**Kick-off: tracked pool cleaning robot**

A consumer pool-care brand wants a corded, tracked robot that cleans a family pool without supervision. Its owners are tired of vacuuming by hand. We build it under contract, 40,000 a year. It sells in the upper middle of the market: cost counts, but so do looks and a long life.

**What it must do**
- Clean the floor and climb the walls to the waterline, in water up to 4 m deep.
- Travel at 10 m/min or more and clean a path at least 200 mm wide.
- Filter at least 12 m³/h with a clean filter, and hold back particles down to 70 µm. Leaves must not blind the fine filtration at once.
- Carry 1 kg of wet debris. The owner sees how full it is without opening it, and empties it without tools or touching the dirt.

**What it must fit**
- The brand's control box gives 30 V DC, isolated, 150 W at most.
- Its 18 m floating three-core cable is 7 mm thick and comes with an angled plug moulded on, for an M16 panel socket. Owners will pull on it.
- Storage space: 450 mm wide, 480 mm long, 330 mm high.
- Dry mass: 10 kg at most.

**What it must survive**
- Chlorinated and salt water, sand, and sun at up to 45 °C ambient.
- IP68 at 4 m for everything electrical.
- Lifting out by one hand while full of water: 150 N, upward and then forward as it hangs.
- No 12 mm finger may reach the pump's moving parts.

**How we make it**

We are a plastics moulder with an assembly hall. Assembly is by hand with electric drivers. Our spring supplier winds only 304 stainless wire.

Dealers should be able to exchange the electrical parts without opening anything watertight.

# The design

**What the wall asks of the pump**

The wall is the hard case. I let the hull flood and trim it with foam to about 250 g under water, so 2.4 N pulls it down a wall. The controller slows the climb to 10 m/min, where drag adds 1.7 N. Something must press it on. The outlet jet can do that if it leaves square to the tracks. Through 2,500 mm², the brief's 12 m³/h gives 1000 × 0.00333² / 0.0025 = 4.4 N. With an assumed friction of 0.8 that holds 3.5 N, less than these 4.1 N. At 15 m³/h the jet gives 7 N and holds 5.6 N, so I design the pump for 15.

**Why the wall needs tracks**

The brief asks for tracks, and the numbers bear it out. Two driven wheels would carry about half of those 7 N, and 0.8 × 3.5 = 2.8 N is less than weight and drag. All the contact must be driven. Coupling four wheels needs a loop on each side, and a track is that loop with rubber on the wall. Each is a 45 mm wide TPU band with 51 outer ribs and 102 inner lugs, on two acetal wheels of 42 teeth, 290 mm apart. It is moulded 2.8 mm short between the axles and stretched on, to about 45 N, so there is no tensioner. The side cover sits on both retaining discs and keeps the journals apart.

**Drive torque**

Each rear wheel has a ring gear of 52 teeth, module 2, driven by a pinion of 12. A 130 rpm gearmotor gives 130 × 12 / 52 = 30 rpm, which is 12.2 m/min at the band's 64.6 mm neutral radius.

One side needs:
- Weight and water drag, about 5 N in all at full speed: 2.5 N × 0.065 m = 0.2 N m.
- Two plain bearings, each under 90 N from the band, with friction 0.2 at 14 mm radius: 0.5 N m.
- The brush, with an estimated 1.25 N at its paddles: 1.25 × 0.046 × 52 / 12 = 0.25 N m.

That is about 1 N m. The motor's 0.8 N m becomes 3.5 N m before losses, and I rate it at 3. The rest is for sand in the open gears and for steps. At the 6 N m peak the pinion's teeth carry 6 / 0.052 = 115 N. A 608 bearing stands close behind the pinion.

**Brushes without a motor**

A brush motor would add a fourth motor and another shaft seal for less than 1 W a side. Instead, each front wheel's ring gear turns one brush half through a second 12-tooth pinion, at 130 rpm. The halves meet at a centre support and cover 268 mm, less a 10 mm gap. Their soft paddles reach 46 mm radius, so the floor bends them by 2.7 mm, and they touch a wall before the shell does. The TPE mat hooks on a PP core, so the owner can change it.

**Intake, filter and lid**

A 228 mm slot behind the brush leads up a flat duct to a throat of 160 × 22 mm. The water then turns under a hood into a canister that lifts out from above. A bag emptied from below would mean turning over a dripping robot.

A 150 µm basket nests inside a 60 µm one, so leaves stop before the fine mesh. A silicone flap shuts the throat when the pump stops. The clear polycarbonate lid shows the dirt. Its latch opens by 15° and the lid by 105°.

For a blocked filter I reckon with 0.1 bar, which presses the canister down with about 0.01 MPa × 22,000 mm² = 220 N. Four rests hang it on the shell's deck, and hoop ribs stiffen the flat duct.

**Pump**

15 m³/h at 1 m of head and 2,800 rpm calls for an axial impeller. The water power is 0.00417 × 9,810 = 41 W, and the motor gives 0.25 N m × 293 rad/s = 73 W. The impeller is 79 mm across, with 0.7 to 0.85 mm of radial gap. A flow guide with 24 vanes straightens the jet and guards the blades. The funnel behind the rear grille is shut toward the pump, so that the whole jet presses the robot on; it carries the grille and closes the shell's opening against the pump's suction.

A guard ring of two hoops lies in the inlet under the duct, and keeps fingers out when the canister is lifted out. It narrows the inlet from about 2,800 to 2,400 mm², which I estimate to cost 0.04 m of head.

**One dry box**

Three separately sealed motors need wet wiring between them. One PP-GF30 box holds both gearmotors, the pump motor and the board. Its 3 mm cord lies in a 2.3 mm groove, a squeeze of 23%, under a cover with 12 screws. At 4 m the outside pressure of 0.04 MPa pushes cover and motor carriers onto their seals. Each drive shaft has one twin-lip seal, and the faster pump shaft has two. A stainless flange leads the pump motor's heat to the water.

The board holds the whole robot to 4.8 A, or 144 W at the supply. When both tracks work at their peak, the pump slows.

**Cable and handle**

The plug passes a window in the chassis, which the cable elbow then shuts. A toothed clamp closes to 6.2 mm on the 7 mm cable and takes the pull, so the plug does not. Inside the box, the cover's leads are long enough to plug with the cover held clear.

The handle has two 4.2 mm screws through front panel and shell. With 150 N upward about 35 mm ahead of the seat, and 10 mm from screw to bearing edge, each screw sees 150 × 35 / 10 / 2 = 260 N, on 13 mm of thread.

**Materials and moulds**

At 40,000 a year nearly every piece earns a mould. ASA takes the sun on the outside. Acetal serves for gears and wheels, and HDPE for the wet bushings. Flaps and meshes are die-cut. Shafts and pump flange are turned from 316. The latch spring is 304, as the supplier winds nothing else.

**Assembly and service**

The motor block is closed and leak-tested first, then gets guard ring, impeller and duct and goes into the chassis. Intake, cable, brushes, side frames and floats follow. The shell comes down with lid and canister in it, and grille, wheels, tracks and side covers go on last. With the supply unplugged and the lid open, two screws free the flow guide for clearing the impeller.

**Check against the brief**
- Size: met, 400 mm wide, 436 mm long over the brush, 293 mm high (296 mm with the paddles hanging free).
- Mass: met, about 8 kg.
- Speed: met by calculation, 12.2 m/min, and 10 m/min up a wall.
- Path: met, 228 mm at the slot.
- Flow of 12 m³/h: to be tested; the design point is 15, less what the hull's joints let past the filter.
- Leaves: met, the coarse basket takes them before the fine mesh.
- 70 µm: met for the water that passes a clean filter, missed with a blocked one. I estimate that the lip of the lid's seal relieves at about 0.06 bar and then lets dirt past, and the intake's seal has the same lip. Both need a stiffer one, tested to hold 0.1 bar, and latch and hinges must bear its harder push on the lid.
- Walls and waterline: at 10 m/min the grip suffices by calculation; climb and waterline are to be tested. The grip of 5.6 N exceeds weight and drag, 2.4 + 1.7 = 4.1 N. The spare 1.5 N is 0.15 L of foam, so its squeeze at 4 m must be worked out before release, as must tipping, against which the jet gives 7 N × 0.074 m = 0.5 N m about the rear axle. With 0.12 L less foam the weight would be 3.4 N, and at full speed drag is 2.6 N: together 6 N, too much to hold. A rear branch open by about 700 mm² beside the outlet's 2,500 could take a fifth of the water, which would leave a grip of 0.8² × 5.6 = 3.6 N. Once a clogging filter brings the flow below about 13 m³/h, the robot slips, and every part that leaves the water adds weight. Much more foam would float the robot in sea water, so pump and outlet have to give more thrust.
- 1 kg of debris: to be tested. The room under the rim is about 2.8 L, which light leaves fill before they weigh 1 kg. Must it hold 1 kg of leaves alone? Then canister and hull have to grow.
- Viewing: met, through the clear lid.
- Emptying: no tools needed. Whether wet leaves fall out without a touch is to be tested, and to rinse the fine stage the owner must unsnap the coarse one, which still needs a grip clear of the dirt.
- Supply: 144 W of 150 at the nominal limit; that the tolerance of shunt and comparator stays within the 4% left isn't shown, and has to be worked out.
- Cable and plug: the box has the M16 socket, but the brand must slip our strain relief on before it moulds the plug, which we have yet to ask.
- Cable pull and 150 N lift: to be tested.
- IP68 at 4 m: to be tested on every block. I expect the box's floor to bulge about 0.3 mm.
- Chlorinated and salt water, sand, sun and 45 °C: to be tested.
- Finger guard: met. Gaps are about 9 mm at the vanes, and the grille's cells are 10.8 × 7.6 mm. With the canister lifted out, a gap of about 13 mm under the duct would lead to the blades, and no lid switch stops the pump. The guard ring leaves gaps of about 7 and 4 mm there.
- Exchange of the electrical parts: met as one sealed unit, but side covers, tracks, wheels, drive pinions, side frames, grille, shell and side floats must come off first.
- Cost: not costed. The 101 screws, besides two set screws, are a lot of hand work.
- Long life: not shown. The brand has to name the hours, and the three brushed motors, the shaft seals and the open gears must be proved for them.

Also open: the hull's joints are 0.15 mm gaps, not seals, so the pump draws some water that bypasses both intake and filter. If less than 12 m³/h is then filtered, they need seals. A track that stretches cannot be retightened; if it creeps too far, it needs a tensioner. The 304 spring will rust before the 316 parts do; if salt water breaks it, we need another supplier.

The model that follows still lacks the stiffer lips, the added thrust and the coarse basket's grip. They hold up its release: without them the robot slips on the wall as its filter clogs, does not filter as you asked once it is blocked, and lets the owner touch dirt when rinsing it.

design.py (build123d, millimetres) builds the pieces and their assembly, and ends with product, the parts list, where each made piece names the folder of its shop programs. Its other words: bodies: what moves as one, the first standing still; joins: how the copies of a body hold; joints: a tree, each at 0 in the pose drawn; after: joints that move first; holds_by: the pair that keeps a setting, or hand, or load; stops: copies that meet at the end of a range; couples: gears, screws, belts and cables; rolls: how it runs on the floor; springs: their two ends; cables: drawn only; order: each copy with the way it comes from, and how far; show: about six seconds of the product at work; comes_out: pulls right out; along: threaded on before the wire is fixed; yearly: how many are made in a year; spec: the ratings, loads, sizes and flows of such a product; drives: what moves each axis; tools: tool points with their payload. Part 1 of 4:

FILE: design.py
"""Tracked, corded pool cleaning robot. The front faces -y; the robot's left side is +x."""

import math
from functools import cache

from build123d import *


ADD, CUT, KEEP = Mode.ADD, Mode.SUBTRACT, Mode.INTERSECT
WALL, GAP, DRAFT = 2.5, 0.3, 0.7  # moulded wall, joint between covers, degrees
SHELL_WALL, LEAST_DRAFT, SHUT = 3.2, 0.52, 0.15  # SHUT: joints that the pump's suction lies across
SHUT_OFF = 3.2  # degrees by which an edge leans where the mould's halves shut on each other
CORNER_R, ROOT_R = 1.3, 0.7  # inside corners of mouldings: between walls, and at the roots of ribs and bosses
SIDES, ANY = (1, -1), (-500, 500)
# Thread-forming screws by size: pilot hole, clearance hole, boss
PILOT = {2.9: 2.3, 3.5: 2.8, 4.2: 3.3}
CLEAR = {2.9: 3.4, 3.5: 4.2, 4.2: 5.0}
BOSS = {2.9: 6.0, 3.5: 7.2, 4.2: 8.4}

# ---- The skin of shell, trim and lid: half rings of control points from the front round to the rear, lowest ring first
SKIN = [
    [(0, -214, 80), (51, -213, 80), (102, -210, 80), (148, -203, 80), (192, -191, 80), (194, -119, 80), (195, -19, 80), (195, 91, 80), (195, 165, 80), (176, 209, 80), (87, 210, 80), (0, 210, 80)],
    [(0, -210, 100), (51, -209, 100), (102, -204, 106), (146, -193, 118), (187, -177, 133), (191, -118, 143), (190, -19, 144), (190, 90, 144), (189, 159, 142), (166, 198, 136), (84, 199, 131), (0, 199, 131)],
    [(0, -202, 119), (51, -200, 119), (100, -195, 125), (137, -181, 139), (169, -164, 149), (173, -115, 157), (169, -19, 162), (166, 90, 166), (165, 150, 168), (147, 184, 168), (78, 187, 167), (0, 188, 167)],
    [(0, -214, 148), (51, -207, 148), (98, -189, 150), (129, -174, 151), (151, -154, 153), (152, -110, 161), (147, -20, 180), (141, 84, 199), (140, 137, 205), (128, 173, 205), (71, 176, 205), (0, 177, 205)],
    [(0, -192, 178), (49, -187, 178), (94, -177, 181), (123, -165, 183), (144, -147, 187), (145, -105, 191), (140, -20, 202), (135, 81, 221), (134, 130, 228), (123, 165, 231), (67, 168, 234), (0, 169, 235)],
    [(0, -167, 226), (45, -163, 224), (86, -150, 221), (116, -143, 221), (135, -127, 222), (136, -88, 229), (134, -15, 236), (132, 79, 245), (131, 126, 250), (120, 160, 256), (66, 163, 263), (0, 164, 265)],
    [(0, -141, 272), (42, -139, 270), (81, -131, 264), (103, -121, 258), (119, -104, 253), (122, -67, 254), (124, -3, 256), (125, 79, 261), (126, 126, 265), (118, 159, 273), (67, 162, 288), (0, 162, 292)],
]
CROWN_Z, CROWN_Y, CROWN_ACROSS, CROWN_ALONG = 289, 150, 27, 76  # the roof falls 1 mm over the last two
OUTLET_Y, OUTLET_D, COLLAR_TOP, COLLAR_FLARE, BEAD_R = 71, 64, 293, 52, 50
VENTS = [(0, 14), (-62, 74), (62, 74), (-17, 110), (17, 110)]  # let the air out of the lid, inside and outside its rib
SHELL_GATE_Y = 144
STEP = WALL + GAP  # the shell steps in by this behind trim and lid
# Side lines (y, z, corner radius); each closes over the top, but HEM underneath; LIP is a front line (x, z, corner radius)
TRIM_FOOT = [(-260, 144), (-170, 153, 100), (-80, 171, 300), (124, 204, 48), (139, 254, 50), (184, 310), (-260, 310)]
TRIM_HEAD = [(-260, 177), (-170, 183, 100), (92, 214, 42), (119, 260, 60), (150, 310), (-260, 310)]
LID_EDGE = [(-260, 177), (-170, 183, 100), (92, 214, 42), (119, 260, 60), (130.8, 283, 10), (132.3, 310), (-260, 310)]
DECK = [(-260, 192), (84, 217, 28), (132, 310), (-260, 310)]
HEM = [(-260, 117), (-199, 117), (-168, 140, 40), (-110, 148, 200), (150, 149, 150), (204, 132), (260, 132), (260, 40), (-260, 40)]
LIP = [(-120, 135), (-119, 120), (-88, 87, 14), (102, 87, 40), (134, 102, 8), (137.5, 135)]  # behind tracks and brush, which meet a wall first; cut back at -x for the cable
HANDLE_X, HANDLE_SCREWS, HANDLE_SEAT, TRIM_SEAM_Z = 95.5, [(-79, 166), (79, 166)], -166, 256
# Hand recess: y, half width, floor
RECESS = [(-225, 92, 116), (-198, 91.5, 117), (-172, 91, 122), (-146, 90.5, 138)]
RECESS_BACK, PANEL_TOP = RECESS[-1][0] + WALL, 200
TONGUE = [(-57, 121), (-48, 99, 22), (48, 99, 22), (57, 121)]
TAB_WIDTH, TAB_THICK, BARB = 14, 1.7, 0.7
TRIM_TABS = [(118, -153, 163, BARB), (130, -105, 178, BARB), (129, -45, 187, 0), (128, 35, 198, BARB), (117, 103, 217, BARB)]  # the plain one sets the height
ARCH_SCREWS = [(-104, 139, 258), (-36, 146, 273), (36, 146, 273), (104, 139, 258)]  # x, y, foot of the boss
GRILLE_X, GRILLE_Z, GRILLE_R, GRILLE_Y, GRILLE_LEAN, GRILLE_SCREW_X = 60, (212, 254), 16, 170.5, 13, 43
HINGE_X, HINGE_Y, HINGE_Z, HINGE_WIDTH, HINGE_THICK, HINGE_SCREW_Y, PIN_D, LID_OPENS = 74, 147, 263, 20, 4.2, (94, 108), 4, 105
PIN_PLAY = 0.15  # all round a pin in its eye
LATCH_X, LATCH_Y, LATCH_Z, LATCH_OPENS, LATCH_FLOOR, SADDLE_FOOT, HOOK_Z = 33.5, -141, 243, 15, 232, 223, 192
LATCH_SCREWS, SPRING_Y, TAIL = [(-17, -130), (17, -130)], -132, 3
SPRING_D, SPRING_WIRE, SPRING_FREE, SPRING_FITTED = 8, 0.8, 14, LATCH_Z - TAIL / 2 - LATCH_FLOOR
BULKHEAD_Y, CHEEK_X = -138.5, 93.2  # the lid's cross wall and its long ribs
WINDOW_X, WINDOW_Y = 121, -120  # the lid's sunken side windows
SILL_RIBS = [(134.4, 69, 216, 4), (136.3, -8, 210.4, 7), (138.3, -101, 203.6, 11)]  # x, y, z where skirt and sill meet; height

# ---- Tracks, wheels, gears and brushes
AXLE_Y, AXLE_Z = 145, 69
TRACK_X, TRACK_WIDTH, TRACK_THICK, RIB_HIGH, RIBS = 147, 45, 3, 2.5, 51
TRACK_HALF = AXLE_Y - 1.4  # TPU of 95 Shore A, moulded this much short at each end and stretched on to about 45 N
# Band and guide rib bend about NEUTRAL_R. On that line lugs and wheels share one pitch of 9.66: 42 to a wheel, 30 from axle to axle
NEUTRAL_R, LUGS, LUG_HIGH, GUIDE_RIB = 64.6, 2 * RIBS, 4, (5.5, 3.5)
WHEEL_X, WHEEL_WIDTH, WHEEL_R, WHEEL_TEETH = 149, 37, 63.5, 42
MODULE, RING_TEETH, PINION_TEETH, SHIFT, BACKLASH, GEAR_WIDTH = 2, 52, 12, 0.4, 0.35, 14
MESH = MODULE * (RING_TEETH - PINION_TEETH) / 2
DRIVE_Y = AXLE_Y - MESH
BRUSH_DIP, BRUSH_R, BRUSH_X, BRUSH_LENGTH = 40, 46, 5, 129  # degrees below the front axle; the floor bends the soft paddles back by 2.7
BRUSH_Y, BRUSH_Z = -AXLE_Y - MESH * math.cos(math.radians(BRUSH_DIP)), AXLE_Z - MESH * math.sin(math.radians(BRUSH_DIP))
FIN_ROWS, FIN_LEAD, FIN_LENGTH, FIN_THICK, FIN_TAPER, CORE_R, CORE_VANES, SEAM, MAT_HOLES = 18, 54, 40, (1.6, 1), 3, 15, 6, 1.2, (22, 77)
JOURNAL_D, JOURNAL_END, BUSHING_D, HUB, DISC_R = 22, 186, 28, (152, 185.5), 18
COVER_R, COVER_X, COVER_LINE_R, COVER_CLIPS, CLIP_X = 62, 200, 27, [(y, z) for y in (-56, 56) for z in (-18, 18)], 178

# ---- Chassis
TUB_X, TUB_WALL, FLOOR_Z, FENDER_Z, TUB_FRONT, TUB_REAR, HOOD_Z = 138, 3, 22, 143, -122, 186.5, 108
FLOOR_TOP, FENDER_TOP, FENDER_X = FLOOR_Z + TUB_WALL, FENDER_Z + TUB_WALL, 170
FRAME_SCREWS, FRAME_BOSS_X = [(s * 75, AXLE_Z + z) for s in SIDES for z in (-24, 40)], 147  # driven from outside, between the wheels
SHELL_SCREWS = [(s * 158, k * 72) for s in SIDES for k in SIDES]  # a driver reaches them between the wheels
SUPPORT_SCREW_Y = (-171, -154)
INTAKE_X, INTAKE_Y, INTAKE_SLOT, INTAKE_TOP = 115, -90, 14, 197
INTAKE_SCREWS, SCRAPER_Y, SCRAPER_CLAMPED, STRIP_THICK = [(50 * k, -65) for k in range(-2, 3)], INTAKE_Y + INTAKE_SLOT + 0.5, 2.2, 3
DRAIN_X, DRAIN_Y, DRAIN_PEG, DRAIN_HOLES_AT, DRAIN_PITCH, PEG_D = 64, 168, (0, -20), [(-24, -20), (24, -20)], 25, 4
DRAIN_SCREWS = [(s * DRAIN_X + x, DRAIN_Y + y) for s in SIDES for x, y in DRAIN_HOLES_AT]
# The floats leave about 250 g of weight under water, and put the buoyancy over the centre of mass
FLOAT_X, FLOAT_Y, FLOAT_LENGTH, FLOAT_PEG_Y = 140, -23, 214, 45
REAR_FLOAT_X, REAR_FLOAT_Y, REAR_FLOAT_Z, REAR_FLOAT_BLADE, BLADE_FOOT = 93, 128, 166, (2.2, 18), 236
RELIEF_X, RELIEF_Y, RELIEF_Z, RELIEF_TOP, CABLE_D, CABLE_Z = -126, -197, 116, 179, 7, 98
ELBOW_SCREWS, BEND_R, SPIGOT = [(-106, -171), (-106, -156)], 22, 10
CLAMP_X, CLAMP_Y, CLAMP_Z, CLAMP_THICK, CLAMP_HOLES, CLAMP_GAP, CLAMP_TOOTH = -119, -30, 36, 4, [(-9, 0), (9, 0)], 6.2, 1.3
CLAMP_SCREWS, FLAP_BOSS = [(CLAMP_X + x, CLAMP_Y + y) for x, y in CLAMP_HOLES], 9

# ---- Filter canister: top at RIM_Z, side line (y, z), half width at the rim, lean of the sides
RIM_Z, BASKET_X, BASKET_LEAN = 249, 104, 5
BASKET = [(-61, RIM_Z), (-57, 34), (-22, 34), (72, 180), (82, RIM_Z)]
NOTCH_X, NOTCH_Y, WEIR_Z, BAND_Z, INNER_INSET, MESH_THICK, MESH_MARGIN = 54, 29, 212, 196, 7, 0.5, 0.8
SHELF_X, SHELF_FRONT, WING_Y, HOOD_X, THROAT_X, THROAT_Y = 106, -121, -69, 94, 80, 11
GUIDE_X, GUIDE_Y = 113, (-45, 62)
UPSTAND_THICK, UPSTAND_HIGH = 1.2, 5  # along the shelf's front edge
BRACKET_THICK, BRACKET_DEEP, BRACKET_ROOT = 1.8, (6, 19), (96.6, -58.5)  # under the shelf; its depth at the front and the rear boss
BRIM_X, BRIM_Y, BRIM_NOTCH, REST_THICK, REST_LENGTH = GUIDE_X + 1, 96, 7, 1.4, 10  # the flange round the rim, and the guides' rests on the deck
ARM_WAY = (HINGE_WIDTH + 4, 88.5)  # width and front of the gaps in that flange, which pass the hinge arms and their screws
BUTTRESS_X, BUTTRESS_Y = 12, 28.2  # on the motor cover, 0.5 behind the foot of the canister's notch
HOOD_SCREWS, FLAP_PEG, FLAP_SCREWS = [(s * 100.5, y) for s in SIDES for y in (-110, -76)], (0, -113), [(x, -113) for x in (-72, -24, 24, 72)]
EAR_Y, EAR_WINDOW, EAR_LAP = (-25, -11), (226, 232), 4  # the inner basket's barbs snap into these
# Lip gaskets of soft silicone: the edge that carries one stands LIP_HIGH off the face it seals on, and LIP_OUT outside the lip's tip
LIP_HIGH, LIP_OUT, LIP_PRESS, LIP_LEG = 3.8, 4.2, 0.6, 2.6

# ---- Motor block, sealed, tested and exchanged as one unit
BOX_X, BOX_Y, BOX_Z, BOX_WALL, BOX_FLANGE = 108, (48, 162), (32.5, 107), 3, 11
BOX_END_SCREWS = [(s * (BOX_X + 7.5), y) for s in SIDES for y in (60, 150)]
BOX_SIDE_SCREWS = [(x, y) for x in (-84, -28, 28, 84) for y in (BOX_Y[0] - 7.5, BOX_Y[1] + 7.5)]
BOX_SCREWS, FLOOR_RIB_PITCH = [*BOX_SIDE_SCREWS, *BOX_END_SCREWS], 16
BOX_FEET, CARRIER_FACE = [(s * 113.5, y) for s in SIDES for y in (72, 138)], (66, 144, 37.2)  # the flat at each end: from y to y, above z
PORT_D, CARRIER_THICK, CARRIER_EAR_X, CARRIER_EARS, NOSE_D = 43, 4, 120, [(u, v) for u in (-31, 31) for v in (-22, 22)], 22
GEARMOTOR_D, GEARMOTOR_LENGTH, GEARMOTOR_SHAFT, GEARMOTOR_PCD, PILOT_D, PLATE_D, PLATE_THICK = 42, 98, 15, 36, 22, 48, 1.5
SHAFT_D, SHAFT_FLAT, SHAFT_X, COLLAR_D, COLLAR_LENGTH, SET_SCREW_AT, BEARING_X, SEAL_X, SHAFT_END = 8, 3, 111, 16, 16, 6, 128.5, 138, 157.5
SEAL_TRACK_D, BEARING_WIDTH, SEAL_WIDTH = 7.94, 7, 7
PUMP_Y, PUMP_D, PUMP_LENGTH, PUMP_PCD, PUMP_FACE = 82, 52, 88, 40, 184
FLANGE_D, FLANGE_THICK, FLANGE_NOSE, FLANGE_PCD = 57, 10, 26, 46
IMPELLER_Z, IMPELLER_D, IMPELLER_HIGH, BLADES = 211, 79, 18, 3
DUCT_Z, DUCT_BORE, DUCT_JOINT, DUCT_TOP, MOUTH_D, DUCT_FEET, FOOT_Z = 205, 80, 254, 290.6, 57.4, [(-52, 108), (52, 108)], 122
BOARD_Z, BOARD_Y, BOARD_SIZE, BOARD_HOLES = 38, 105, (140, 98), [(x, y) for x in (-64, 64) for y in (-43, 43)]
BOARD_THICK, BOARD_R = 1.6, 3
LAMP_AT, SOCKET_AT, GASKET_FREE, GASKET_FITTED, WASHER = (50, 64), (-82, 74), 1.25, 1, 1


# ---- Sketch and feature helpers. A shape is a list of corners (u, v, radius), or a circle (u, v, diameter).
def tan(degrees):
    return math.tan(math.radians(degrees))


def polar(r, degrees, u=0, v=0):
    return u + r * math.cos(math.radians(degrees)), v + r * math.sin(math.radians(degrees))


def rect(u0, u1, v0, v1, r=0):
    return [(u0, v0, r), (u1, v0, r), (u1, v1, r), (u0, v1, r)]


def both(half):
    """A shape from its half at +u."""
    return [*half, *((-c[0], *c[1:]) for c in half[::-1] if c[0])]


def turned(shape, degrees, u=0, v=0):
    return [(*polar(math.hypot(*c[:2]), math.degrees(math.atan2(c[1], c[0])) + degrees, u, v), *c[2:]) for c in shape]


def circles(places, d):
    return [(u, v, d) for u, v in places]


def sketch(shape, inset=0):
    """The shape as a face, its edges moved in by inset."""
    if isinstance(shape, tuple):
        return Face(Wire.make_circle(shape[2] / 2 - inset, Plane((*shape[:2], 0))))
    if sum(a[0] * b[1] - a[1] * b[0] for a, b in zip(shape, [*shape[1:], shape[0]])) < 0:
        shape = shape[::-1]
    points, corners = [Vector(*c[:2]) for c in shape], []
    for k, c in enumerate(shape):
        into, out = (points[k] - points[k - 1]).normalized(), (points[(k + 1) % len(shape)] - points[k]).normalized()
        turn = math.atan2(into.cross(out).Z, into.dot(out))
        left = Vector(-into.Y - out.Y, into.X + out.X).normalized()
        at = points[k] + left * (inset / math.cos(turn / 2))
        r = max(c[2] - inset * math.copysign(1, turn), 0.2) if len(c) > 2 and c[2] else 0
        reach = r * math.tan(abs(turn) / 2)
        corners.append((at - into * reach, at + left * math.copysign(r / math.cos(turn / 2) - r, turn), at + out * reach, r))
    edges = []
    for (a, middle, b, r), following in zip(corners, [*corners[1:], corners[0]]):
        edges += [Edge.make_three_point_arc(a, middle, b)] if r else []
        edges += [Edge.make_line(b, following[0])] if (b - following[0]).length > 1e-6 else []
    return Face(Wire(edges))


def plane(axis, at):
    """The sketch plane across an axis: u, v are y, z across x; x, z across y; x, y across z."""
    return {"x": Plane.YZ.offset(at), "y": Plane.XZ.offset(-at), "z": Plane.XY.offset(at)}[axis]


def prisms(axis, start, end, *shapes, draft=0, inset=0):
    """Each shape from start to end along the axis; it narrows toward the end by the draft."""
    less, way = abs(end - start) * tan(draft), Vector(*(float(axis == a) for a in "xyz")) * (end - start)
    if not draft:
        return [Solid.extrude(plane(axis, start) * sketch(s, inset), way) for s in shapes]
    return [Solid.make_cone(s[2] / 2 - inset, s[2] / 2 - inset - less, way.length, Plane(plane(axis, start).from_local_coords(s[:2]), z_dir=way)) if isinstance(s, tuple)
            else Solid.make_loft([(plane(axis, at) * sketch(s, i)).outer_wire() for at, i in ((start, inset), (end, inset + less))], ruled=True) for s in shapes]


def pad(axis, start, end, *shapes, draft=0, inset=0, mode=ADD):
    add(prisms(axis, start, end, *shapes, draft=draft, inset=inset), mode=mode)


def pocket(axis, start, end, *shapes, draft=0, inset=0):
    pad(axis, start, end, *shapes, draft=draft, inset=inset, mode=CUT)


def pad_both(axis, middle, reach, *shapes, draft=DRAFT, mode=ADD):
    """A pad to both sides of its parting line."""
    add([p for s in SIDES for p in prisms(axis, middle, middle + s * reach, *shapes, draft=draft)], mode=mode)


def pilots(axis, mouth, end, places, size):
    """Cored holes for thread-forming screws."""
    return prisms(axis, mouth, end, *circles(places, PILOT[size] + 0.1), draft=LEAST_DRAFT)


def bosses(axis, mouth, root, places, size):
    """Screw bosses, cored down to the wall that they stand on."""
    return [boss.cut(hole) for boss, hole in zip(prisms(axis, mouth, root, *circles(places, BOSS[size]), draft=-DRAFT), pilots(axis, mouth, root, places, size))]


def spin(profile, at=(0, 0, 0), mode=ADD):
    """Revolves corners (r, z) about an upright axis."""
    revolve(Pos(*at) * (Plane.XZ * sketch(profile)), Axis(at, (0, 0, 1)), mode=mode)


def sharp_edges(shape, hollow, wanted):
    """The wanted edges at which two faces meet at more than 45 degrees, in a hollow or on a ridge."""
    seen, sharp = {}, []
    for face in shape.faces():
        for edge in face.edges():
            if edge in seen and wanted(seen[edge][1]):
                other, first = seen[edge]
                a, b = other.normal_at(first @ 0.5), face.normal_at(first @ 0.5)
                sharp += [first] if a.get_angle(b) > 45 and (a.cross(b).dot(first % 0.5) < 0) == hollow else []
            seen[edge] = face, edge
    return sharp


def round_corners(body, radius, x=ANY, y=ANY, z=ANY, longer=0, hollow=True):
    """Rounds the inside corners that lie within these bounds (x on both sides); without hollow, the ridges. The cut face of a half body stays sharp."""
    def wanted(edge):
        points = [edge @ t for t in (0, 0.5, 1)]
        within = all(low - 0.05 <= v <= high + 0.05 for p in points for v, (low, high) in zip((abs(p.X), p.Y, p.Z), (x, y, z)))
        return within and edge.length > longer and any(abs(p.X) > 0.01 for p in points)

    fillet(sharp_edges(body.part, hollow, wanted), radius)


def whole(half):
    """A body from its left half."""
    return half.fuse(half.mirror(Plane.YZ), glue=True)


# ---- The skin
def blend(points, t):
    k = min(max(int(t), 0), len(points) - 4)
    f = t - k
    weights = ((1 - f) ** 3, 3 * f**3 - 6 * f * f + 4, -3 * f**3 + 3 * f * f + 3 * f + 1, f**3)
    return tuple(sum(w * p[i] for w, p in zip(weights, points[k:k + 4])) / 6 for i in range(3))


@cache
def skin_net():
    def crown(x, y):
        return CROWN_Z - (x / CROWN_ACROSS) ** 2 - ((y - CROWN_Y) / CROWN_ALONG) ** 2

    rings = list(SKIN)
    for size in (0.72, 0.42, 0.1):
        plan = [(x * size, OUTLET_Y + (y - OUTLET_Y) * size) for x, y, _ in SKIN[-1]]
        rings.append([(x, y, crown(x, y) if size > 0.1 else crown(0, OUTLET_Y)) for x, y in plan])
    rings = [[(-r[1][0], *r[1][1:]), *r, (-r[-2][0], *r[-2][1:])] for r in rings]
    past = [[tuple(2 * u - v for u, v in zip(p, q)) for p, q in zip(rings[a], rings[b])] for a, b in ((0, 1), (-1, -2))]
    return [past[0], *rings, past[1]]


@cache
def skin(depth):
    """The smooth outer body, less depth all round."""
    def at(u, v):
        return Vector(blend([blend(ring, u) for ring in skin_net()], v))

    def under(u, v):
        return at(u, v) - (at(u + 0.01, v) - at(u - 0.01, v)).cross(at(u, v + 0.01) - at(u, v - 0.01)).normalized() * depth

    count, last, wires = 3 * (len(SKIN[0]) - 1), 3 * (len(SKIN) + 2), []
    for j in range(last + 1):
        ring = [under(i / 3, j / 3) for i in range(count + 1)]
        ring = [Vector(p.X * (0 < i < count), p.Y, at(0, j / 3).Z - depth if j in (0, last) else p.Z) for i, p in enumerate(ring)]
        ways = [Vector(ring[1].X, 0, 0), Vector(-ring[-2].X, 0, 0)]
        halves = (ring, [Vector(-p.X, p.Y, p.Z) for p in ring[::-1]])
        wires.append(Wire([Edge.make_spline(h, w, parameters=list(range(count + 1)), scale=False) for h, w in zip(halves, (ways, ways[::-1]))]))
    return Solid.make_loft(wires)


def above(line, inset=0):
    """All that lies over a side line, across the whole width."""
    return prisms("x", -240, 240, line, inset=inset)[0]


@cache
def hull(depth):
    """The shell's outer body, less depth all round: the skin, stepped in behind trim and lid, and closed by the deck."""
    with BuildPart() as body:
        add(skin(depth))
        add(above(TRIM_FOOT, -depth).cut(skin(STEP + depth)), mode=CUT)
        add(above(DECK, -depth), mode=CUT)
    return body.part


def under_hem(inset=0):
    return above(HEM, inset).cut(*prisms("y", -270, -170, LIP, inset=-inset))


def recess_section(half, floor):
    return both([(half, 230), (half, floor + 30, 25), (half - 20, floor, 40)])


def recess(grow):
    rows = [*RECESS[:-1], (RECESS[-1][0] + grow, *RECESS[-1][1:])]
    return Solid.make_loft([(plane("y", y) * sketch(recess_section(half, floor), -grow)).outer_wire() for y, half, floor in rows])


def front_opening(more=0):
    """Where the front panel goes into the shell."""
    return [*prisms("y", -260, RECESS_BACK + more, recess_section(*RECESS[0][1:]), inset=-STEP - 0.5 - more, draft=0.55), *prisms("y", -260, -196 + more, TONGUE, inset=-GAP - 0.3 - more, draft=0.55)]


WELL = both([(BASKET_X + 6, SHELF_FRONT - 2, 10), (BASKET_X + 6, 88, 8), (48, 88, 6), (48, 121, 20)])
GRILLE = rect(-GRILLE_X, GRILLE_X, *GRILLE_Z, GRILLE_R)
HINGE_SLOTS = [rect(s * HINGE_X - HINGE_WIDTH / 2 - 0.5, s * HINGE_X + HINGE_WIDTH / 2 + 0.5, 80, 131) for s in SIDES]
GUIDE_SLOTS = [rect(s * BASKET_X, s * (GUIDE_X + 0.45), y - 1, y + 1) for s in SIDES for y in GUIDE_Y]
SADDLES = [s * HINGE_X + k * (HINGE_WIDTH / 2 + 2) for s in SIDES for k in SIDES]


def tab_windows(side, more=0):
    return [p for x, y, z, barb in TRIM_TABS for p in prisms("x", side * (x - 0.6), side * 240, rect(y - TAB_WIDTH / 2 - GAP, y + TAB_WIDTH / 2 + GAP, z, z + TAB_THICK + 0.4 + 1.3 * barb), inset=-more)]


def pin_slots():
    """They widen upward, and have their size at the pin's axis."""
    r = PIN_D / 2 + PIN_PLAY
    return prisms("z", HINGE_Z - r, 300, *(rect(x - 2.2, x + 2.2, HINGE_Y - r, HINGE_Y + r) for x in SADDLES), inset=r * tan(SHUT_OFF), draft=-SHUT_OFF)


def arch_cups(grow=0):
    return [p for x, y, z in ARCH_SCREWS for p in prisms("z", z - grow, 300, (x, y, BOSS[2.9] + 1 + 2 * grow), draft=-1)]


def float_blade(x, y):
    thick, wide = REAR_FLOAT_BLADE
    return rect(x - thick / 2, x + thick / 2, y - wide / 2, y + wide / 2)


def gussets():
    """Beside the handle's screws."""
    back, sill = RECESS_BACK + 1.5, FENDER_TOP + GAP
    side = [(back, 205), (back + 15, 205), (back + 14.3, sill + 4), (back + 10, sill - 10, 2), (back + 1.65, sill - 10), (back + 1.5, sill), (back, sill)]
    return [g & above(side) for g in prisms("z", sill - 11, 206, *(rect(x + s * 7 - 0.8, x + s * 7 + 0.8, -150, -120, 0.5) for x, _ in HANDLE_SCREWS for s in SIDES), draft=-LEAST_DRAFT)]


def sill_ribs(play=0):
    """Under the sills of the lid's side windows; with play, the shell's grooves in which they locate the lid."""
    return [prisms("y", y - 6, y + 6, [(s * (x + u), z + v) for u, v in ((-2.2, 1), (1.2, 1), (high / 4 + 1.2, -high), (high / 4, -high))], inset=-play)[0]
            & prisms("z", z - high - 1, z + 2, rect(s * 100, s * 150, y - 0.7 - 10 * play, y + 0.7 + play), draft=-LEAST_DRAFT)[0] for x, y, z, high in SILL_RIBS for s in SIDES]


def make_shell():
    with BuildPart() as room:
        add(hull(SHELL_WALL).split(Plane.YZ))
        round_corners(room, ROOT_R + 0.2, z=(140, 175), hollow=False)  # the step; more would leave a lump at the rear
        round_corners(room, CORNER_R, z=(175, ANY[1]), hollow=False)
        pocket("z", FENDER_TOP + SHUT, 210, rect(-200, 200, RECESS_BACK - 0.1, RECESS_BACK + 2.2, 1), draft=-LEAST_DRAFT)  # front wall of the filter well
        round_corners(room, ROOT_R + 0.1, y=(RECESS_BACK + 2, RECESS_BACK + 3), z=(FENDER_TOP + 0.1, 210), longer=4, hollow=False)
        pocket("z", BLADE_FOOT, 290, *(float_blade(s * REAR_FLOAT_X, REAR_FLOAT_Y) for s in SIDES), draft=-LEAST_DRAFT)  # carry the rear floats
        pocket("z", 152, 210, *(rect(s * (HANDLE_X + 2.3), s * (HANDLE_X + 3.9), -200, RECESS_BACK + 16, 0.5) for s in SIDES), draft=-LEAST_DRAFT)  # carry the handle's load round the front opening
        pocket("z", HINGE_Z - 6, 290, *(rect(x - 1.3, x + 1.3, HINGE_Y - 6, 170) for x in SADDLES), draft=-LEAST_DRAFT)
        add(arch_cups(WALL), mode=CUT)
        for x, y, z, _ in TRIM_TABS:  # a slotted plate hangs behind each window for the trim's barb
            pocket("z", z - 4, 290, *(rect(s * (x + 0.05), s * (x + 1.7), y - TAB_WIDTH / 2 - 3, y + TAB_WIDTH / 2 + 3, 0.5) for s in SIDES), draft=-LEAST_DRAFT)
        round_corners(room, ROOT_R, x=(0, 125), y=(ANY[0], 0), z=(150, ANY[1]), longer=12, hollow=False)
        round_corners(room, ROOT_R, y=(RECESS_BACK + 3, ANY[1]), z=(150, ANY[1]), longer=10, hollow=False)
    with BuildPart() as half:
        add(hull(0).split(Plane.YZ))
        round_corners(half, 0.5)
        add(under_hem(), mode=CUT)
        add(room.part, mode=CUT)
        add(Compound([post for post in (*bosses("z", FENDER_TOP, 200, SHELL_SCREWS, 3.5), *gussets()) if post.center().X > 0]) & hull(SHELL_WALL / 2))
        round_corners(half, ROOT_R, x=(70, 88), y=(RECESS_BACK + 2, RECESS_BACK + 17), z=(FENDER_TOP, 200), longer=10)
        openings = [*front_opening(), *prisms("z", 190, 300, WELL, *HINGE_SLOTS, *GUIDE_SLOTS, draft=-LEAST_DRAFT), *prisms("y", 150, 200, GRILLE, inset=-GAP)]
        holes = [*(p for x, y, z in ARCH_SCREWS for p in prisms("z", z - WALL - 1, z + 1, (x, y, CLEAR[2.9]))), *prisms("y", RECESS_BACK - 1, RECESS_BACK + 5, *circles(HANDLE_SCREWS, CLEAR[4.2]))]
        add([*openings, *holes, *arch_cups(), *pin_slots(), *tab_windows(1), *sill_ribs(GAP)], mode=CUT)
    with BuildPart() as part:
        add(whole(half.part))
        add([under_hem() & prisms("y", -260, -165, rect(-145, -80, 60, 170))[0], *prisms("z", 100, 170, (RELIEF_X, RELIEF_Y, 27), draft=-1)], mode=CUT)  # for the cable
    return part.part


def make_front_panel():
    back = RECESS[-1][0]
    with BuildPart() as part:
        add(prisms("y", -240, -196, TONGUE, draft=DRAFT, inset=-0.3)[0].cut(skin(WALL)))
        add(recess(WALL))
        add(hull(0), mode=KEEP)
        add(recess(0), mode=CUT)
        pocket("z", PANEL_TOP, 210, rect(-100, 100, -160, -140))
        round_corners(part, CORNER_R)
        pad("y", back + 1, HANDLE_SEAT, *circles(HANDLE_SCREWS, 10.4), draft=DRAFT)  # seats of the handle
        webs = [web for x, z in HANDLE_SCREWS for web in (rect(x, 2 * x, z - 1.1, z + 1.1, 0.5), rect(x - 1.2, x + 1.2, z, z + 10, 0.5), turned(rect(-1.2, 1.2, -55, 0, 0.5), math.copysign(35, x), x, z))]
        add([web & recess(WALL / 2) for web in prisms("y", back + 1, HANDLE_SEAT, *webs, draft=DRAFT)])
        round_corners(part, ROOT_R)
        pocket("y", back, HANDLE_SEAT, *circles(HANDLE_SCREWS, CLEAR[4.2]), draft=-DRAFT)
        pocket("y", RECESS_BACK - 5, RECESS_BACK + 1, rect(-31, 31, HOOK_Z - 8.5, HOOK_Z, 1))
        pocket("y", back, RECESS_BACK + 1, *circles(HANDLE_SCREWS, CLEAR[4.2]))
    return part.part


def trim_band():
    return above(TRIM_FOOT, GAP).cut(above(TRIM_HEAD))


def make_handle():
    grip, webs = rect(-89, 89, 153, 179.5), (-88, HANDLE_SCREWS[0][0], -40, 0, 40, HANDLE_SCREWS[1][0], 88)
    with BuildPart() as room:
        add(skin(WALL))
        with BuildPart(mode=Mode.PRIVATE) as frame:  # return flanges and webs behind the face
            pad("y", -212, HANDLE_SEAT, grip, draft=DRAFT, inset=-0.4)
            pocket("y", -212, HANDLE_SEAT, *(rect(a + 1.35, b - 1.35, 155.3, 177.2, 2) for a, b in zip(webs, webs[1:])), draft=-DRAFT)
            add((Pos(0, 14, 0) * skin(0)).cut(*prisms("y", -213, -160, *(rect(x - 3.5, x + 3.5, 150, 182) for x, _ in HANDLE_SCREWS), draft=DRAFT)), mode=CUT)
        add(frame.part.cut(*pilots("y", HANDLE_SEAT, -200, HANDLE_SCREWS, 4.2)), mode=CUT)
        add(bosses("y", HANDLE_SEAT, -200, HANDLE_SCREWS, 4.2), mode=CUT)
    with BuildPart() as part:
        pad("y", -230, -140, rect(-HANDLE_X, HANDLE_X, 140, 190))
        add(trim_band(), mode=KEEP)
        add(skin(0), mode=KEEP)
        add(room.part, mode=CUT)
        round_corners(part, ROOT_R, longer=3)
    return part.part


@cache
def make_left_trim():
    with BuildPart() as room:
        add(skin(WALL))
        for x, y, z, barb in TRIM_TABS:  # snap tabs
            hook = [(x - 0.05, z - barb), (x - 1.5, z - barb + 0.05)] if barb else []
            tab = [(x + 30, z + 0.35), (x - 0.05, z + 0.05), *hook, (x - 4, z + 0.6), (x - 4, z + TAB_THICK), (x + 30, z + TAB_THICK + 0.65)]
            add(prisms("y", y - 9, y + 9, tab)[0] & prisms("x", x - 5, x + 30, rect(y - TAB_WIDTH / 2, y + TAB_WIDTH / 2, z - 2, z + 4), draft=-LEAST_DRAFT)[0], mode=CUT)
    with BuildPart() as part:
        pad("x", 165, HANDLE_X + 0.5, TRIM_FOOT, inset=0.1, draft=LEAST_DRAFT)
        pocket("x", 165, HANDLE_X, TRIM_HEAD, rect(100, 200, TRIM_SEAM_Z - 0.2, 320), inset=0.2, draft=-LEAST_DRAFT)  # the seam of 0.5 takes the gate's stub
        add(skin(0), mode=KEEP)
        add(room.part, mode=CUT)
    return part.part


def make_right_trim():
    with BuildPart() as part:
        add(make_left_trim().mirror(Plane.YZ))
    return part.part


def gate_relief(grow=0):
    """A shallow dish in the rear trim, over the stub of the shell's sprue"""
    return prisms("z", CROWN_Z - 5, CROWN_Z - 1.9 + grow, (0, SHELL_GATE_Y, 14 + 2 * grow), draft=45)[0]


def make_rear_trim():
    with BuildPart() as room:
        add(skin(WALL))
        add(gate_relief())
        add([boss for x, y, z in ARCH_SCREWS for boss in bosses("z", z, 300, [(x, y)], 2.9)], mode=CUT)
        pocket("z", HINGE_Z + PIN_D / 2 + PIN_PLAY, 300, *(rect(x - 1.1, x + 1.1, HINGE_Y - 1.7, HINGE_Y + 1.7) for x in SADDLES), draft=-LEAST_DRAFT)  # keep the hinge pins down
    with BuildPart() as part:
        pad("z", TRIM_SEAM_Z + 0.2, 300, rect(-160, 160, 90, 160.2))
        add(trim_band(), mode=KEEP)
        add(skin(0), mode=KEEP)
        add(room.part, mode=CUT)
    return part.part


RIM = both([(BASKET_X, BASKET[0][0] - 3.5, 3), (BASKET_X, BASKET[-1][0], 3), (NOTCH_X, BASKET[-1][0], 3), (NOTCH_X, NOTCH_Y, 48)])  # where the lid's gasket lands on canister and hood
LID_MOUTH = both([(92, 180), (92 - 30 * tan(SHUT_OFF), 210), (0, 222, 400)])
HINGE_SCREWS = [(s * HINGE_X, y) for s in SIDES for y in HINGE_SCREW_Y]


def latch_recess(grow=0):
    plan = [(-LATCH_X, -190), (LATCH_X, -190), (LATCH_X, -115.4, 16), (-LATCH_X, -115.4, 16)]
    floor, front = LATCH_FLOOR - grow, rect(-LATCH_X, LATCH_X, -190, BULKHEAD_Y - grow / 2, 0.3)
    return [*prisms("z", floor, 300, plan, inset=-grow, draft=-DRAFT), *prisms("z", 215, LATCH_FLOOR + 1, front, inset=(floor - 215) * tan(DRAFT) - grow, draft=-DRAFT)]


def latch_slots():
    """Open downward in the walls of the recess: with the saddles beside them they make the pins' eyes."""
    r, slots = PIN_D / 2 + PIN_PLAY, [rect(s * (LATCH_X - 0.3), s * (LATCH_X + 5), LATCH_Y - 2.3, LATCH_Y + 2.3) for s in SIDES]
    return [*prisms("z", LATCH_Z - r, 214, *slots, draft=-LEAST_DRAFT), *prisms("z", LATCH_Z - r, LATCH_Z + r, *slots, draft=SHUT_OFF)]


def side_windows(grow):
    """Sunk into the lid's flanks; their sills rest on the deck."""
    plans = [[(s * WINDOW_X, WINDOW_Y, 30), (s * 200, WINDOW_Y), (s * 200, 140), (s * WINDOW_X, 140)] for s in SIDES]
    return [p & above(DECK, WALL + SHUT - grow) for p in prisms("z", 195, 300, *plans, inset=-grow, draft=-DRAFT)]


def collar(depth):
    r = OUTLET_D / 2 + 2
    return [(0, COLLAR_TOP - 14), (COLLAR_FLARE - depth, COLLAR_TOP - 14), (COLLAR_FLARE - depth, COLLAR_TOP - 10 - depth), (r + 1 - depth * 0.8, COLLAR_TOP - 5 - depth, 5 + depth), (r - depth * 0.8, COLLAR_TOP), (0, COLLAR_TOP)]


def vents():
    return prisms("z", 276, 292, *circles(VENTS, 4.2), draft=1)


def make_lid():
    over_deck = above(DECK, SHUT)
    with BuildPart() as ring:  # carries the gasket
        pad("z", RIM_Z + LIP_HIGH, 300, RIM, inset=-LIP_OUT - 0.8, draft=-LEAST_DRAFT)
        pocket("z", RIM_Z + LIP_HIGH, 301, RIM, inset=0.8 - LIP_OUT, draft=LEAST_DRAFT)
        pad("z", 262, 300, rect(-0.7, 0.7, -68.5, -60, 0.5), draft=-LEAST_DRAFT)  # braces its long front run
    with BuildPart() as outlet:
        spin(collar(WALL), (0, OUTLET_Y, 0))
        pocket("z", RIM_Z, 300, RIM, inset=-LIP_OUT - 2.4, draft=-LEAST_DRAFT)
    with BuildPart() as ribs:
        pad("z", 196, 300, rect(-CHEEK_X, CHEEK_X, BULKHEAD_Y + 0.3, BULKHEAD_Y + 1.9, 0.5), draft=-LEAST_DRAFT)
        for s in SIDES:
            pad("z", 196, 300, rect(s * (CHEEK_X - 0.8), s * (CHEEK_X + 0.8), -180, BULKHEAD_Y + 1.9, 0.5), draft=-LEAST_DRAFT)
            side = [(BULKHEAD_Y + 1, 215), (-122, 238, 20), (-96, 252, 40), (-66, 258, 80), (BASKET[-1][0] + LIP_OUT, 267), (BASKET[-1][0] + LIP_OUT, 300), (BULKHEAD_Y + 1, 300)]
            add(prisms("z", 196, 300, rect(s * (CHEEK_X - 0.8), s * (CHEEK_X + 0.8), -180, 100, 0.5), draft=-LEAST_DRAFT)[0] & above(side))
        add(over_deck, mode=KEEP)
        pad("z", HINGE_Z, 300, *(rect(s * HINGE_X + u - 0.7, s * HINGE_X + u + 0.7, BASKET[-1][0] + LIP_OUT, HINGE_SCREW_Y[1] + 5, 0.5) for s in SIDES for u in (-8, 0, 8)), draft=-LEAST_DRAFT)  # the hinge arms bear on these
        pad("z", HINGE_Z, 300, *circles(HINGE_SCREWS, BOSS[3.5]), draft=-DRAFT)
    with BuildPart() as room:
        add(skin(WALL))
        add([*side_windows(WALL), *latch_recess(2.3)], mode=CUT)
        round_corners(room, CORNER_R, x=(LATCH_X + 2, ANY[1]), z=(195, ANY[1]), longer=4, hollow=False)
        add(ring.part, mode=CUT)
        round_corners(room, CORNER_R - 0.3, x=(0, 112), y=(-75, 95), z=(RIM_Z + LIP_HIGH + 0.2, ANY[1]), longer=4, hollow=False)
        split(bisect_by=Plane.YZ)
        add(ribs.part, mode=CUT)
        round_corners(room, ROOT_R, x=(LATCH_X + 2.2, 100), z=(199, ANY[1]), longer=9, hollow=False)
        round_corners(room, ROOT_R, x=(0, LATCH_X + 3), z=(LATCH_FLOOR - 2.3,) * 2, longer=25, hollow=False)
        add([outlet.part.split(Plane.YZ), *(p & skin(WALL) for p in pilots("z", HINGE_Z, 300, [(HINGE_X, y) for y in HINGE_SCREW_Y], 3.5))])
        add(sill_ribs(), mode=CUT)
    with BuildPart() as bead:  # round the collar
        spin([(BEAD_R - 2, 282), (BEAD_R + 2, 282), (BEAD_R + 0.7, COLLAR_TOP), (BEAD_R - 0.7, COLLAR_TOP)], (0, OUTLET_Y, 0))
        add(Pos(0, 0, 0.9) * skin(0), mode=KEEP)
    with BuildPart() as half:
        add(skin(0))
        add(above(LID_EDGE, 0.5), mode=KEEP)
        spin(collar(0), (0, OUTLET_Y, 0))
        add(bead.part)
        split(bisect_by=Plane.YZ)
        add(room.part, mode=CUT)
        well, front = latch_recess()
        add([well, *side_windows(0)], mode=CUT)
        round_corners(half, CORNER_R, x=(WINDOW_X - 1, WINDOW_X + 20), z=(200, 270), longer=20)
        round_corners(half, ROOT_R, x=(0, LATCH_X + 0.1), z=(LATCH_FLOOR,) * 2, longer=15)
        add(front, mode=CUT)
        pad("z", SADDLE_FOOT, LATCH_Z - PIN_D / 2 - PIN_PLAY, rect(LATCH_X - 2.4, LATCH_X + 1, LATCH_Y - 5, BULKHEAD_Y + 1), draft=LEAST_DRAFT)
        add([*latch_slots(), *prisms("y", -200, BULKHEAD_Y - 0.6, LID_MOUTH)], mode=CUT)
    with BuildPart() as part:
        add(whole(half.part))
        pad("z", LATCH_FLOOR - 1, LATCH_FLOOR + 2.5, (0, SPRING_Y, 6), draft=5)
        spin(rect(MOUTH_D / 2 + 0.6, OUTLET_D / 2 + 1, DUCT_TOP + 0.4, COLLAR_TOP), (0, OUTLET_Y, 0))  # laps over the flow guide's mouth
        round_corners(part, ROOT_R, x=(0, OUTLET_D), z=(DUCT_TOP + 0.4,) * 2)
        add([*vents(), *prisms("z", LATCH_FLOOR - 3, LATCH_FLOOR + 0.8, (0, SPRING_Y, 2.8), draft=5)], mode=CUT)
    return part.part


def lip_gasket(line, edge, way, wall):
    """Its two legs grip a wall whose edge lies at this height, and reaches the given way; the higher pressure is inside the line, and presses the lip on."""
    def band(*rows):
        return Solid.make_loft([(plane("z", edge + way * z) * sketch(line, inset - LIP_OUT)).outer_wire() for z, inset in rows], ruled=True)

    grip, tip = wall / 2 - 0.08, LIP_HIGH + LIP_PRESS
    with BuildPart() as part:
        add(band((-LIP_LEG, -grip - 1.1), (1, -grip - 1.1), (1.1, grip - 0.2), (tip, LIP_OUT - 0.5)))
        add(band((-LIP_LEG, grip + 1.1), (0.9, grip + 1.1), (tip - 0.6, LIP_OUT), (tip, LIP_OUT)), mode=CUT)
        add(band((-LIP_LEG, -grip), (0, -grip)).cut(band((-LIP_LEG, grip), (0, grip))), mode=CUT)
    return part.part


def make_lid_gasket():
    return lip_gasket(RIM, RIM_Z + LIP_HIGH, -1, 1.6)


def make_latch_button():
    top = LATCH_Z + TAIL / 2
    with BuildPart() as room:
        add(skin(WALL))
        add(bosses("z", top, 290, LATCH_SCREWS, 2.9), mode=CUT)
    with BuildPart() as part:
        pad("z", 235.5, 290, [(-31.5, -170), (31.5, -170), (31.5, -122.5, 15), (-31.5, -122.5, 15)], draft=DRAFT)
        add(skin(0), mode=KEEP)
        add(room.part, mode=CUT)
    return part.part


CATCH_X, CATCH_BORE = 30.5, 9.5


def catch_pilots():
    """Cored for the pins, and drilled to size after moulding."""
    return [p for s in SIDES for p in prisms("x", s * (CATCH_X + 0.5), 0, (LATCH_Y, LATCH_Z, PIN_D - 0.3), draft=0.8)]

def make_catch():
    low, top, wall = LATCH_Z - TAIL / 2, LATCH_Z + TAIL / 2, RECESS[-1][0]
    side = [(-122, top, 1), (-143, top), (-152.5, 236.5, 3), (-164, 219, 1.5), (wall - 3.3, 219, 1), (wall - 3.3, HOOK_Z - 8, 1), (wall - 0.6, HOOK_Z - 8), (wall + 2, HOOK_Z - 1.6),
            (wall + 2, HOOK_Z - 0.15), (wall - 0.2, HOOK_Z - 0.15), (wall - 0.2, 219, 1), (BULKHEAD_Y - 0.1, 219), (BULKHEAD_Y - 0.1, 222), (-158.5, 222, 0.8), (-150.3, 234.4, 2), (-142, low),
            (-124.6, low, 0.8), (-124.6, 236.7), (-122, 236.7)]
    with BuildPart() as part:
        pad_both("x", 0, CATCH_X, side, draft=LEAST_DRAFT)
        pad_both("x", 0, CATCH_X, (LATCH_Y, LATCH_Z, 9.2), draft=0.8)
        add(prisms("z", 230, 250, rect(-40, 40, -135, -110))[0].cut(*prisms("z", 229, 251, both([(30.6, -136), (30.6, -134), (20, -121)]))), mode=CUT)
        pad("z", low + 1, low - 2, rect(-1.2, 1.2, SPRING_Y - 2.9, SPRING_Y + 2.4), draft=3)  # seats the spring
        add(catch_pilots(), mode=CUT)
        for s in SIDES:
            pocket("x", s * (CATCH_X - CATCH_BORE), s * CATCH_X, (LATCH_Y, LATCH_Z, PIN_D))
            pocket("x", s * (CATCH_X - CATCH_BORE), s * (CATCH_X - CATCH_BORE - 0.5), (LATCH_Y, LATCH_Z, PIN_D), draft=59)
        pocket("z", low - 1, top + 1, *circles(LATCH_SCREWS, CLEAR[2.9]))
    return part.part


def make_hinge_arm():
    """A goose neck about its pin, which lies along x."""
    neck, thick, leg = 26, HINGE_THICK, LID_OPENS + 153.8  # the leg stops on the end of the shell's slot
    with BuildPart() as part:
        pad_both("x", 0, HINGE_WIDTH / 2, (0, 0, 2 * (neck + thick)), draft=LEAST_DRAFT)
        for s in SIDES:
            pocket("x", 0, s * HINGE_WIDTH, (0, 0, 2 * neck), draft=-LEAST_DRAFT)
        pad("x", -20, 20, [(0, 0), (-60, 0), (-60, -60), polar(60, leg)], mode=KEEP)
        pad_both("x", 0, HINGE_WIDTH / 2, turned(rect(0, neck + thick - 0.2, -thick / 2, thick / 2), leg), rect(HINGE_SCREW_Y[0] - HINGE_Y - 5, -neck - 1, -thick, 0), (0, 0, 9), draft=LEAST_DRAFT)
        pad_both("x", 0, HINGE_WIDTH / 2, turned([(neck - 2.5, -1), (neck + 1, -1), (neck + 1, -4.5)], leg), draft=LEAST_DRAFT)
        pocket("x", -HINGE_WIDTH, HINGE_WIDTH, (0, 0, PIN_D))
        pocket("z", -thick - 1, 1, *((0, y - HINGE_Y, CLEAR[3.5]) for y in HINGE_SCREW_Y))
    return part.part


def grille_slab(front, back):
    """A plate that leans like the shell's rear wall, between two distances behind it."""
    middle = sum(GRILLE_Z) / 2
    return above([(GRILLE_Y + d - (z - middle) * tan(GRILLE_LEAN), z) for d, z in ((front, 180), (back, 180), (back, 290), (front, 290))])


def make_grille():
    middle, pitch = sum(GRILLE_Z) / 2, (13, 7.4)
    cells = [(c * pitch[0] / 2, middle + r * pitch[1]) for r in range(-2, 3) for c in range(-7, 8) if (r + c) % 2 == 0 and abs(c) < (6 if abs(r) < 2 else 7)]
    screws = [(s * GRILLE_SCREW_X, middle) for s in SIDES]
    with BuildPart() as part:  # honeycomb
        pad("y", 158, 184, GRILLE, draft=DRAFT)
        add(grille_slab(-4.4, 1.5), mode=KEEP)
        add(prisms("y", 158, 184, GRILLE, inset=1.8, draft=DRAFT)[0] & grille_slab(-5, -1.5), mode=CUT)  # the collar sits in the shell's opening
        pad("y", GRILLE_Y - 5, GRILLE_Y, *circles(screws, 10), draft=-DRAFT)
        pocket("y", GRILLE_Y - 2.5, 184, *circles(screws, 7.2), draft=-DRAFT)
        pocket("y", 160, 184, *circles(screws, CLEAR[3.5]), *([(x + u, z + v) for u, v in ((5.4, -2), (5.4, 2), (0, 3.8), (-5.4, 2), (-5.4, -2), (0, -3.8))] for x, z in cells))
    return part.part


# ---- Running gear. Wheels, gears and brushes are built along their own z, which points outward.
def gear_outline(teeth, root, tip, thin, z):
    """Involute teeth of MODULE at 20 degrees, thinner by thin; a tooth points along +x."""
    pitch, pressure = MODULE * teeth / 2, math.radians(20)
    base = pitch * math.cos(pressure)

    def half(r):
        roll = math.acos(min(base / r, 1))
        return math.degrees((MODULE * (math.pi / 2 + 2 * SHIFT * math.tan(pressure)) - thin) / (2 * pitch) + math.tan(pressure) - pressure - math.tan(roll) + roll)

    foot, step, edges = max(root, base), 360 / teeth, []
    for k in range(teeth):
        def at(r, degrees):
            return (*polar(r, k * step + degrees), z)

        for way in (-1, 1):
            edges.append(Edge.make_three_point_arc(*(at(r, way * half(r)) for r in (foot, (foot + tip) / 2, tip)[::-way])))
            edges += [Edge.make_three_point_arc(at(tip, -half(tip)), at(tip, 0), at(tip, half(tip)))] if way < 0 else []
        edges.append(Edge.make_three_point_arc(at(foot, half(foot)), at(root, step / 2), at(foot, step - half(foot))))
    return Wire(edges)


def gear(teeth, root, tip, thin, start, end, eased=False):
    """A toothed body with half a degree of draft toward its end, which may be eased by two bevels."""
    full = abs(end - start) * tan(0.55)
    rows = [(start, 0), *([(end - 0.6, full), (end - 0.2, full + 0.15), (end, full + 0.45)] if eased else [(end, full)])]
    return Solid.make_loft([gear_outline(teeth, root - less, tip - less, thin + 2.2 * less, z) for z, less in rows], ruled=True)


def pinion_teeth():
    pitch = MODULE * PINION_TEETH / 2
    return gear(PINION_TEETH, pitch - MODULE * (1.25 - SHIFT), pitch + MODULE * (1 + SHIFT), 0.05, 0, GEAR_WIDTH)


def stadium(r, v=0, half=AXLE_Y):
    return rect(-half - r, half + r, v - r, v + r, r)


def on_track(share, r):
    """A place at radius r, a share of the way round the track's neutral line from its end; its y points outward."""
    run, bend = 2 * TRACK_HALF, math.pi * NEUTRAL_R
    lap, rest = divmod(2 * share * (run + bend) - bend / 2, run + bend)
    return Rot(0, 0, 180 * lap) * Pos(TRACK_HALF - min(rest, run), 0) * Rot(0, 0, math.degrees(max(rest - run, 0) / NEUTRAL_R)) * Pos(0, r)


def lug(foot, tip, low, high, start, end, taper):
    """A bar along z that rises in y; it thins from foot to tip, and each end leans in by taper."""
    ends = prisms("x", -foot, foot, [(low, start), (low, end), (high, end - taper), (high, start + taper)])[0]
    return prisms("z", start, end, both([(foot / 2, low), (tip / 2, high)]))[0] & ends


def make_track():
    """Moulded as the oval in which it runs, not as a round loop"""
    rib, tooth = lug(7.4, 4.5, -0.4, RIB_HIGH, 2.5, TRACK_WIDTH - 1, 1.7), lug(5.8, 4.2, 0.2, -LUG_HIGH, 3, TRACK_WIDTH - 6, 2.5)
    (foot, tip), middle = GUIDE_RIB, TRACK_WIDTH / 2
    with BuildPart() as room:  # leaves the guide rib, which runs in the wheels' grooves
        pad("z", 0, TRACK_WIDTH, stadium(WHEEL_R - LUG_HIGH, half=TRACK_HALF))
        for s in SIDES:
            rows = ((tip / 2, WHEEL_R - LUG_HIGH), (foot / 2, WHEEL_R), (middle, WHEEL_R))
            add(Solid.make_loft([(plane("z", middle + s * z) * sketch(stadium(r, half=TRACK_HALF))).outer_wire() for z, r in rows], ruled=True))
    with BuildPart() as part:
        pad("z", 0, TRACK_WIDTH, stadium(WHEEL_R + TRACK_THICK, half=TRACK_HALF))
        add(room.part, mode=CUT)
        add([on_track(k / RIBS, WHEEL_R + TRACK_THICK) * rib for k in range(RIBS)])
        add([on_track((k + 0.5) / LUGS, WHEEL_R) * tooth for k in range(LUGS)])
    return part.part


WEB_Z, WHEEL_RIM = (GEAR_WIDTH + 2, GEAR_WIDTH + 5), MODULE * RING_TEETH / 2 + 5.9


def wheel_groove(reach):
    """Takes the track's guide rib, with 0.4 to each side."""
    middle, (foot, tip), root = TRACK_X + TRACK_WIDTH / 2 - WHEEL_X, GUIDE_RIB, WHEEL_RIM - 0.5
    flank = [(root, tip / 2, ROOT_R), (WHEEL_R, foot / 2 + 0.4, 0), (reach, foot / 2 + 0.4, 0)]
    return [(r, middle + s * z, corner) for s in SIDES for r, z, corner in flank[::s]]


def bearing_cone(play, end):
    """The bushing's outside, or with play the wheel's bore."""
    return prisms("z", HUB[0] - WHEEL_X - GAP, end, (0, 0, BUSHING_D + 0.25 + play), draft=0.55)


def make_wheel():
    """Sprocket outside, ring gear inside"""
    ring, middle, hub = MODULE * RING_TEETH / 2, sum(WEB_Z) / 2, [x - WHEEL_X for x in HUB]
    rim, step = WHEEL_RIM, 360 / WHEEL_TEETH
    sprocket = [c for k in range(WHEEL_TEETH) for c in turned([(rim, -1.45, 0.5), (WHEEL_R - 0.03, -1.3), (WHEEL_R - 0.03, 1.3), (rim, 1.45, 0.5)], k * step)]
    teeth = gear(RING_TEETH, ring - MODULE * (0.9 - SHIFT) + 0.16, ring + MODULE * (1.25 + SHIFT), -BACKLASH - 0.1, 0, WEB_Z[0], eased=True)
    with BuildPart() as part:
        pad("z", 0, WHEEL_WIDTH, (0, 0, 2 * WHEEL_R + 1))
        pocket("z", 0, WEB_Z[0], (0, 0, 2 * ring - 6))
        spin([(0, WEB_Z[1]), (BUSHING_D / 2, WEB_Z[1]), (rim - 3.1, WEB_Z[1] - 1), (rim - 2.9, WHEEL_WIDTH), (0, WHEEL_WIDTH)], mode=CUT)  # the web thins toward the teeth
        for end in hub:
            pad("z", middle, end, (0, 0, BUSHING_D + 6.4), draft=0.55)
        round_corners(part, ROOT_R, x=(0, BUSHING_D), z=(WEB_Z[0],) * 2, longer=50)
        pad("z", middle, hub[1] - 1, *(turned(rect(BUSHING_D / 2 + 1, rim - 1.5, -1, 1, 0.5), 60 * k) for k in range(6)), draft=DRAFT)
        round_corners(part, ROOT_R, z=(middle, WHEEL_WIDTH))
        pocket("z", WEB_Z[0] - 1, WEB_Z[1] + 1, *((*polar(37, 30 + 60 * k), 22) for k in range(6)))
        add(bearing_cone(0.25, hub[1]), mode=CUT)
        spin(wheel_groove(WHEEL_R + 1), mode=CUT)
        add(Solid.make_loft([(plane("z", z) * sketch(sprocket, abs(z - middle) * tan(0.55))).outer_wire() for z in (0, middle, WHEEL_WIDTH)], ruled=True), mode=KEEP)
        add(teeth.cut(*prisms("z", 0, WEB_Z[0], (0, 0, 2 * ring - 8))), mode=CUT)
    return part.part


def make_bushing():
    """Keyed to the journal by two notches"""
    length, flange = JOURNAL_END - WHEEL_X - 0.2, HUB[0] - WHEEL_X - GAP
    with BuildPart() as part:
        pad("z", 0, flange, (0, 0, 36))
        add(bearing_cone(0, length))
        pocket("z", 0, length, (0, 0, JOURNAL_D + 0.12), draft=0.55)
        pocket("z", 0, flange, rect(14.6, 20, -1.3, 1.3), rect(-20, -14.6, -1.3, 1.3))
    return part.part


def make_disc():
    """Keeps a wheel on; its cone leads the side cover's seat over it"""
    with BuildPart() as part:
        spin([(CLEAR[3.5] / 2, 0), (DISC_R, 0), (DISC_R - 0.03, 3), (DISC_R - 1.6, 6.5), (DISC_R - 2.8, 6.5), (DISC_R - 3, WALL), (CLEAR[3.5] / 2, WALL)])
        pad("z", 0, -2, *circles([(-6.2, 0), (6.2, 0)], 2.8), draft=2)
    return part.part


def d_shape(d, flat):
    """The part of a bore that a shaft's flat leaves free, at +x."""
    return rect(flat, d, -d, d)


def two_flats(flat):
    return [turned(d_shape(SHAFT_D, flat), degrees) for degrees in (0, 180)]


def make_pinion():
    seat = SHAFT_END - WHEEL_X
    with BuildPart() as part:
        add(pinion_teeth())
        for start, end in ((0, GEAR_WIDTH / 2 - 1.2), (GEAR_WIDTH, GEAR_WIDTH / 2 + 1.2)):
            add(prisms("z", start, end, (0, 0, 16.6), draft=1)[0].cut(*prisms("z", start, end, (0, 0, 12.8), draft=-1)), mode=CUT)
        add(prisms("z", 0, seat, (0, 0, SEAL_TRACK_D + 0.06))[0].cut(*prisms("z", 0, seat, *two_flats(SHAFT_FLAT + 0.03))), mode=CUT)
        pocket("z", 0, 0.5, (0, 0, SHAFT_D + 1), draft=45)
        pocket("z", seat, GEAR_WIDTH, (0, 0, 4.5))
        pocket("z", seat + WALL, GEAR_WIDTH, (0, 0, 8.6), draft=-1)
    return part.part


BRUSH_JOURNAL_D, BRUSH_HEX, BRUSH_END, STUB_D = 14, 11.5, TUB_X - 0.4, 12


def hexagon(across):
    return [polar(across / math.sqrt(3), 60 * k) for k in range(6)]


def make_brush_gear():
    shoulder = BRUSH_END - WHEEL_X
    with BuildPart() as part:
        add(pinion_teeth())
        pad("z", 0, shoulder, (0, 0, BRUSH_JOURNAL_D), draft=0.55)
        pad("z", shoulder, shoulder - 11, hexagon(BRUSH_HEX + 0.08), draft=0.55)
        pad("z", shoulder - 11, shoulder - 12, hexagon(BRUSH_HEX - 0.14), draft=30)
        pocket("z", GEAR_WIDTH, 3, (0, 0, 16), draft=1)
        pocket("z", 3, shoulder - 12, (0, 0, 8), draft=1.5)
    return part.part


def make_brush_bush():
    with BuildPart() as part:
        spin([(BRUSH_JOURNAL_D / 2 + 0.08, 0), (8.6, 0), (9.04, 0.8), (9.115, 8.5), (11.5, 8.5), (11.5, 10.6), (BRUSH_JOURNAL_D / 2 + 0.6, 10.6), (BRUSH_JOURNAL_D / 2 + 0.18, 10.1)])
    return part.part


def at_vanes(shape):
    """A shape at each vane of the brush core; the mat's seam lies between two, at +x."""
    return [turned(shape, (k + 0.5) * 360 / CORE_VANES) for k in range(CORE_VANES)]


def beside_seam(shape):
    return [[(u, s * v) for u, v in shape] for s in SIDES]
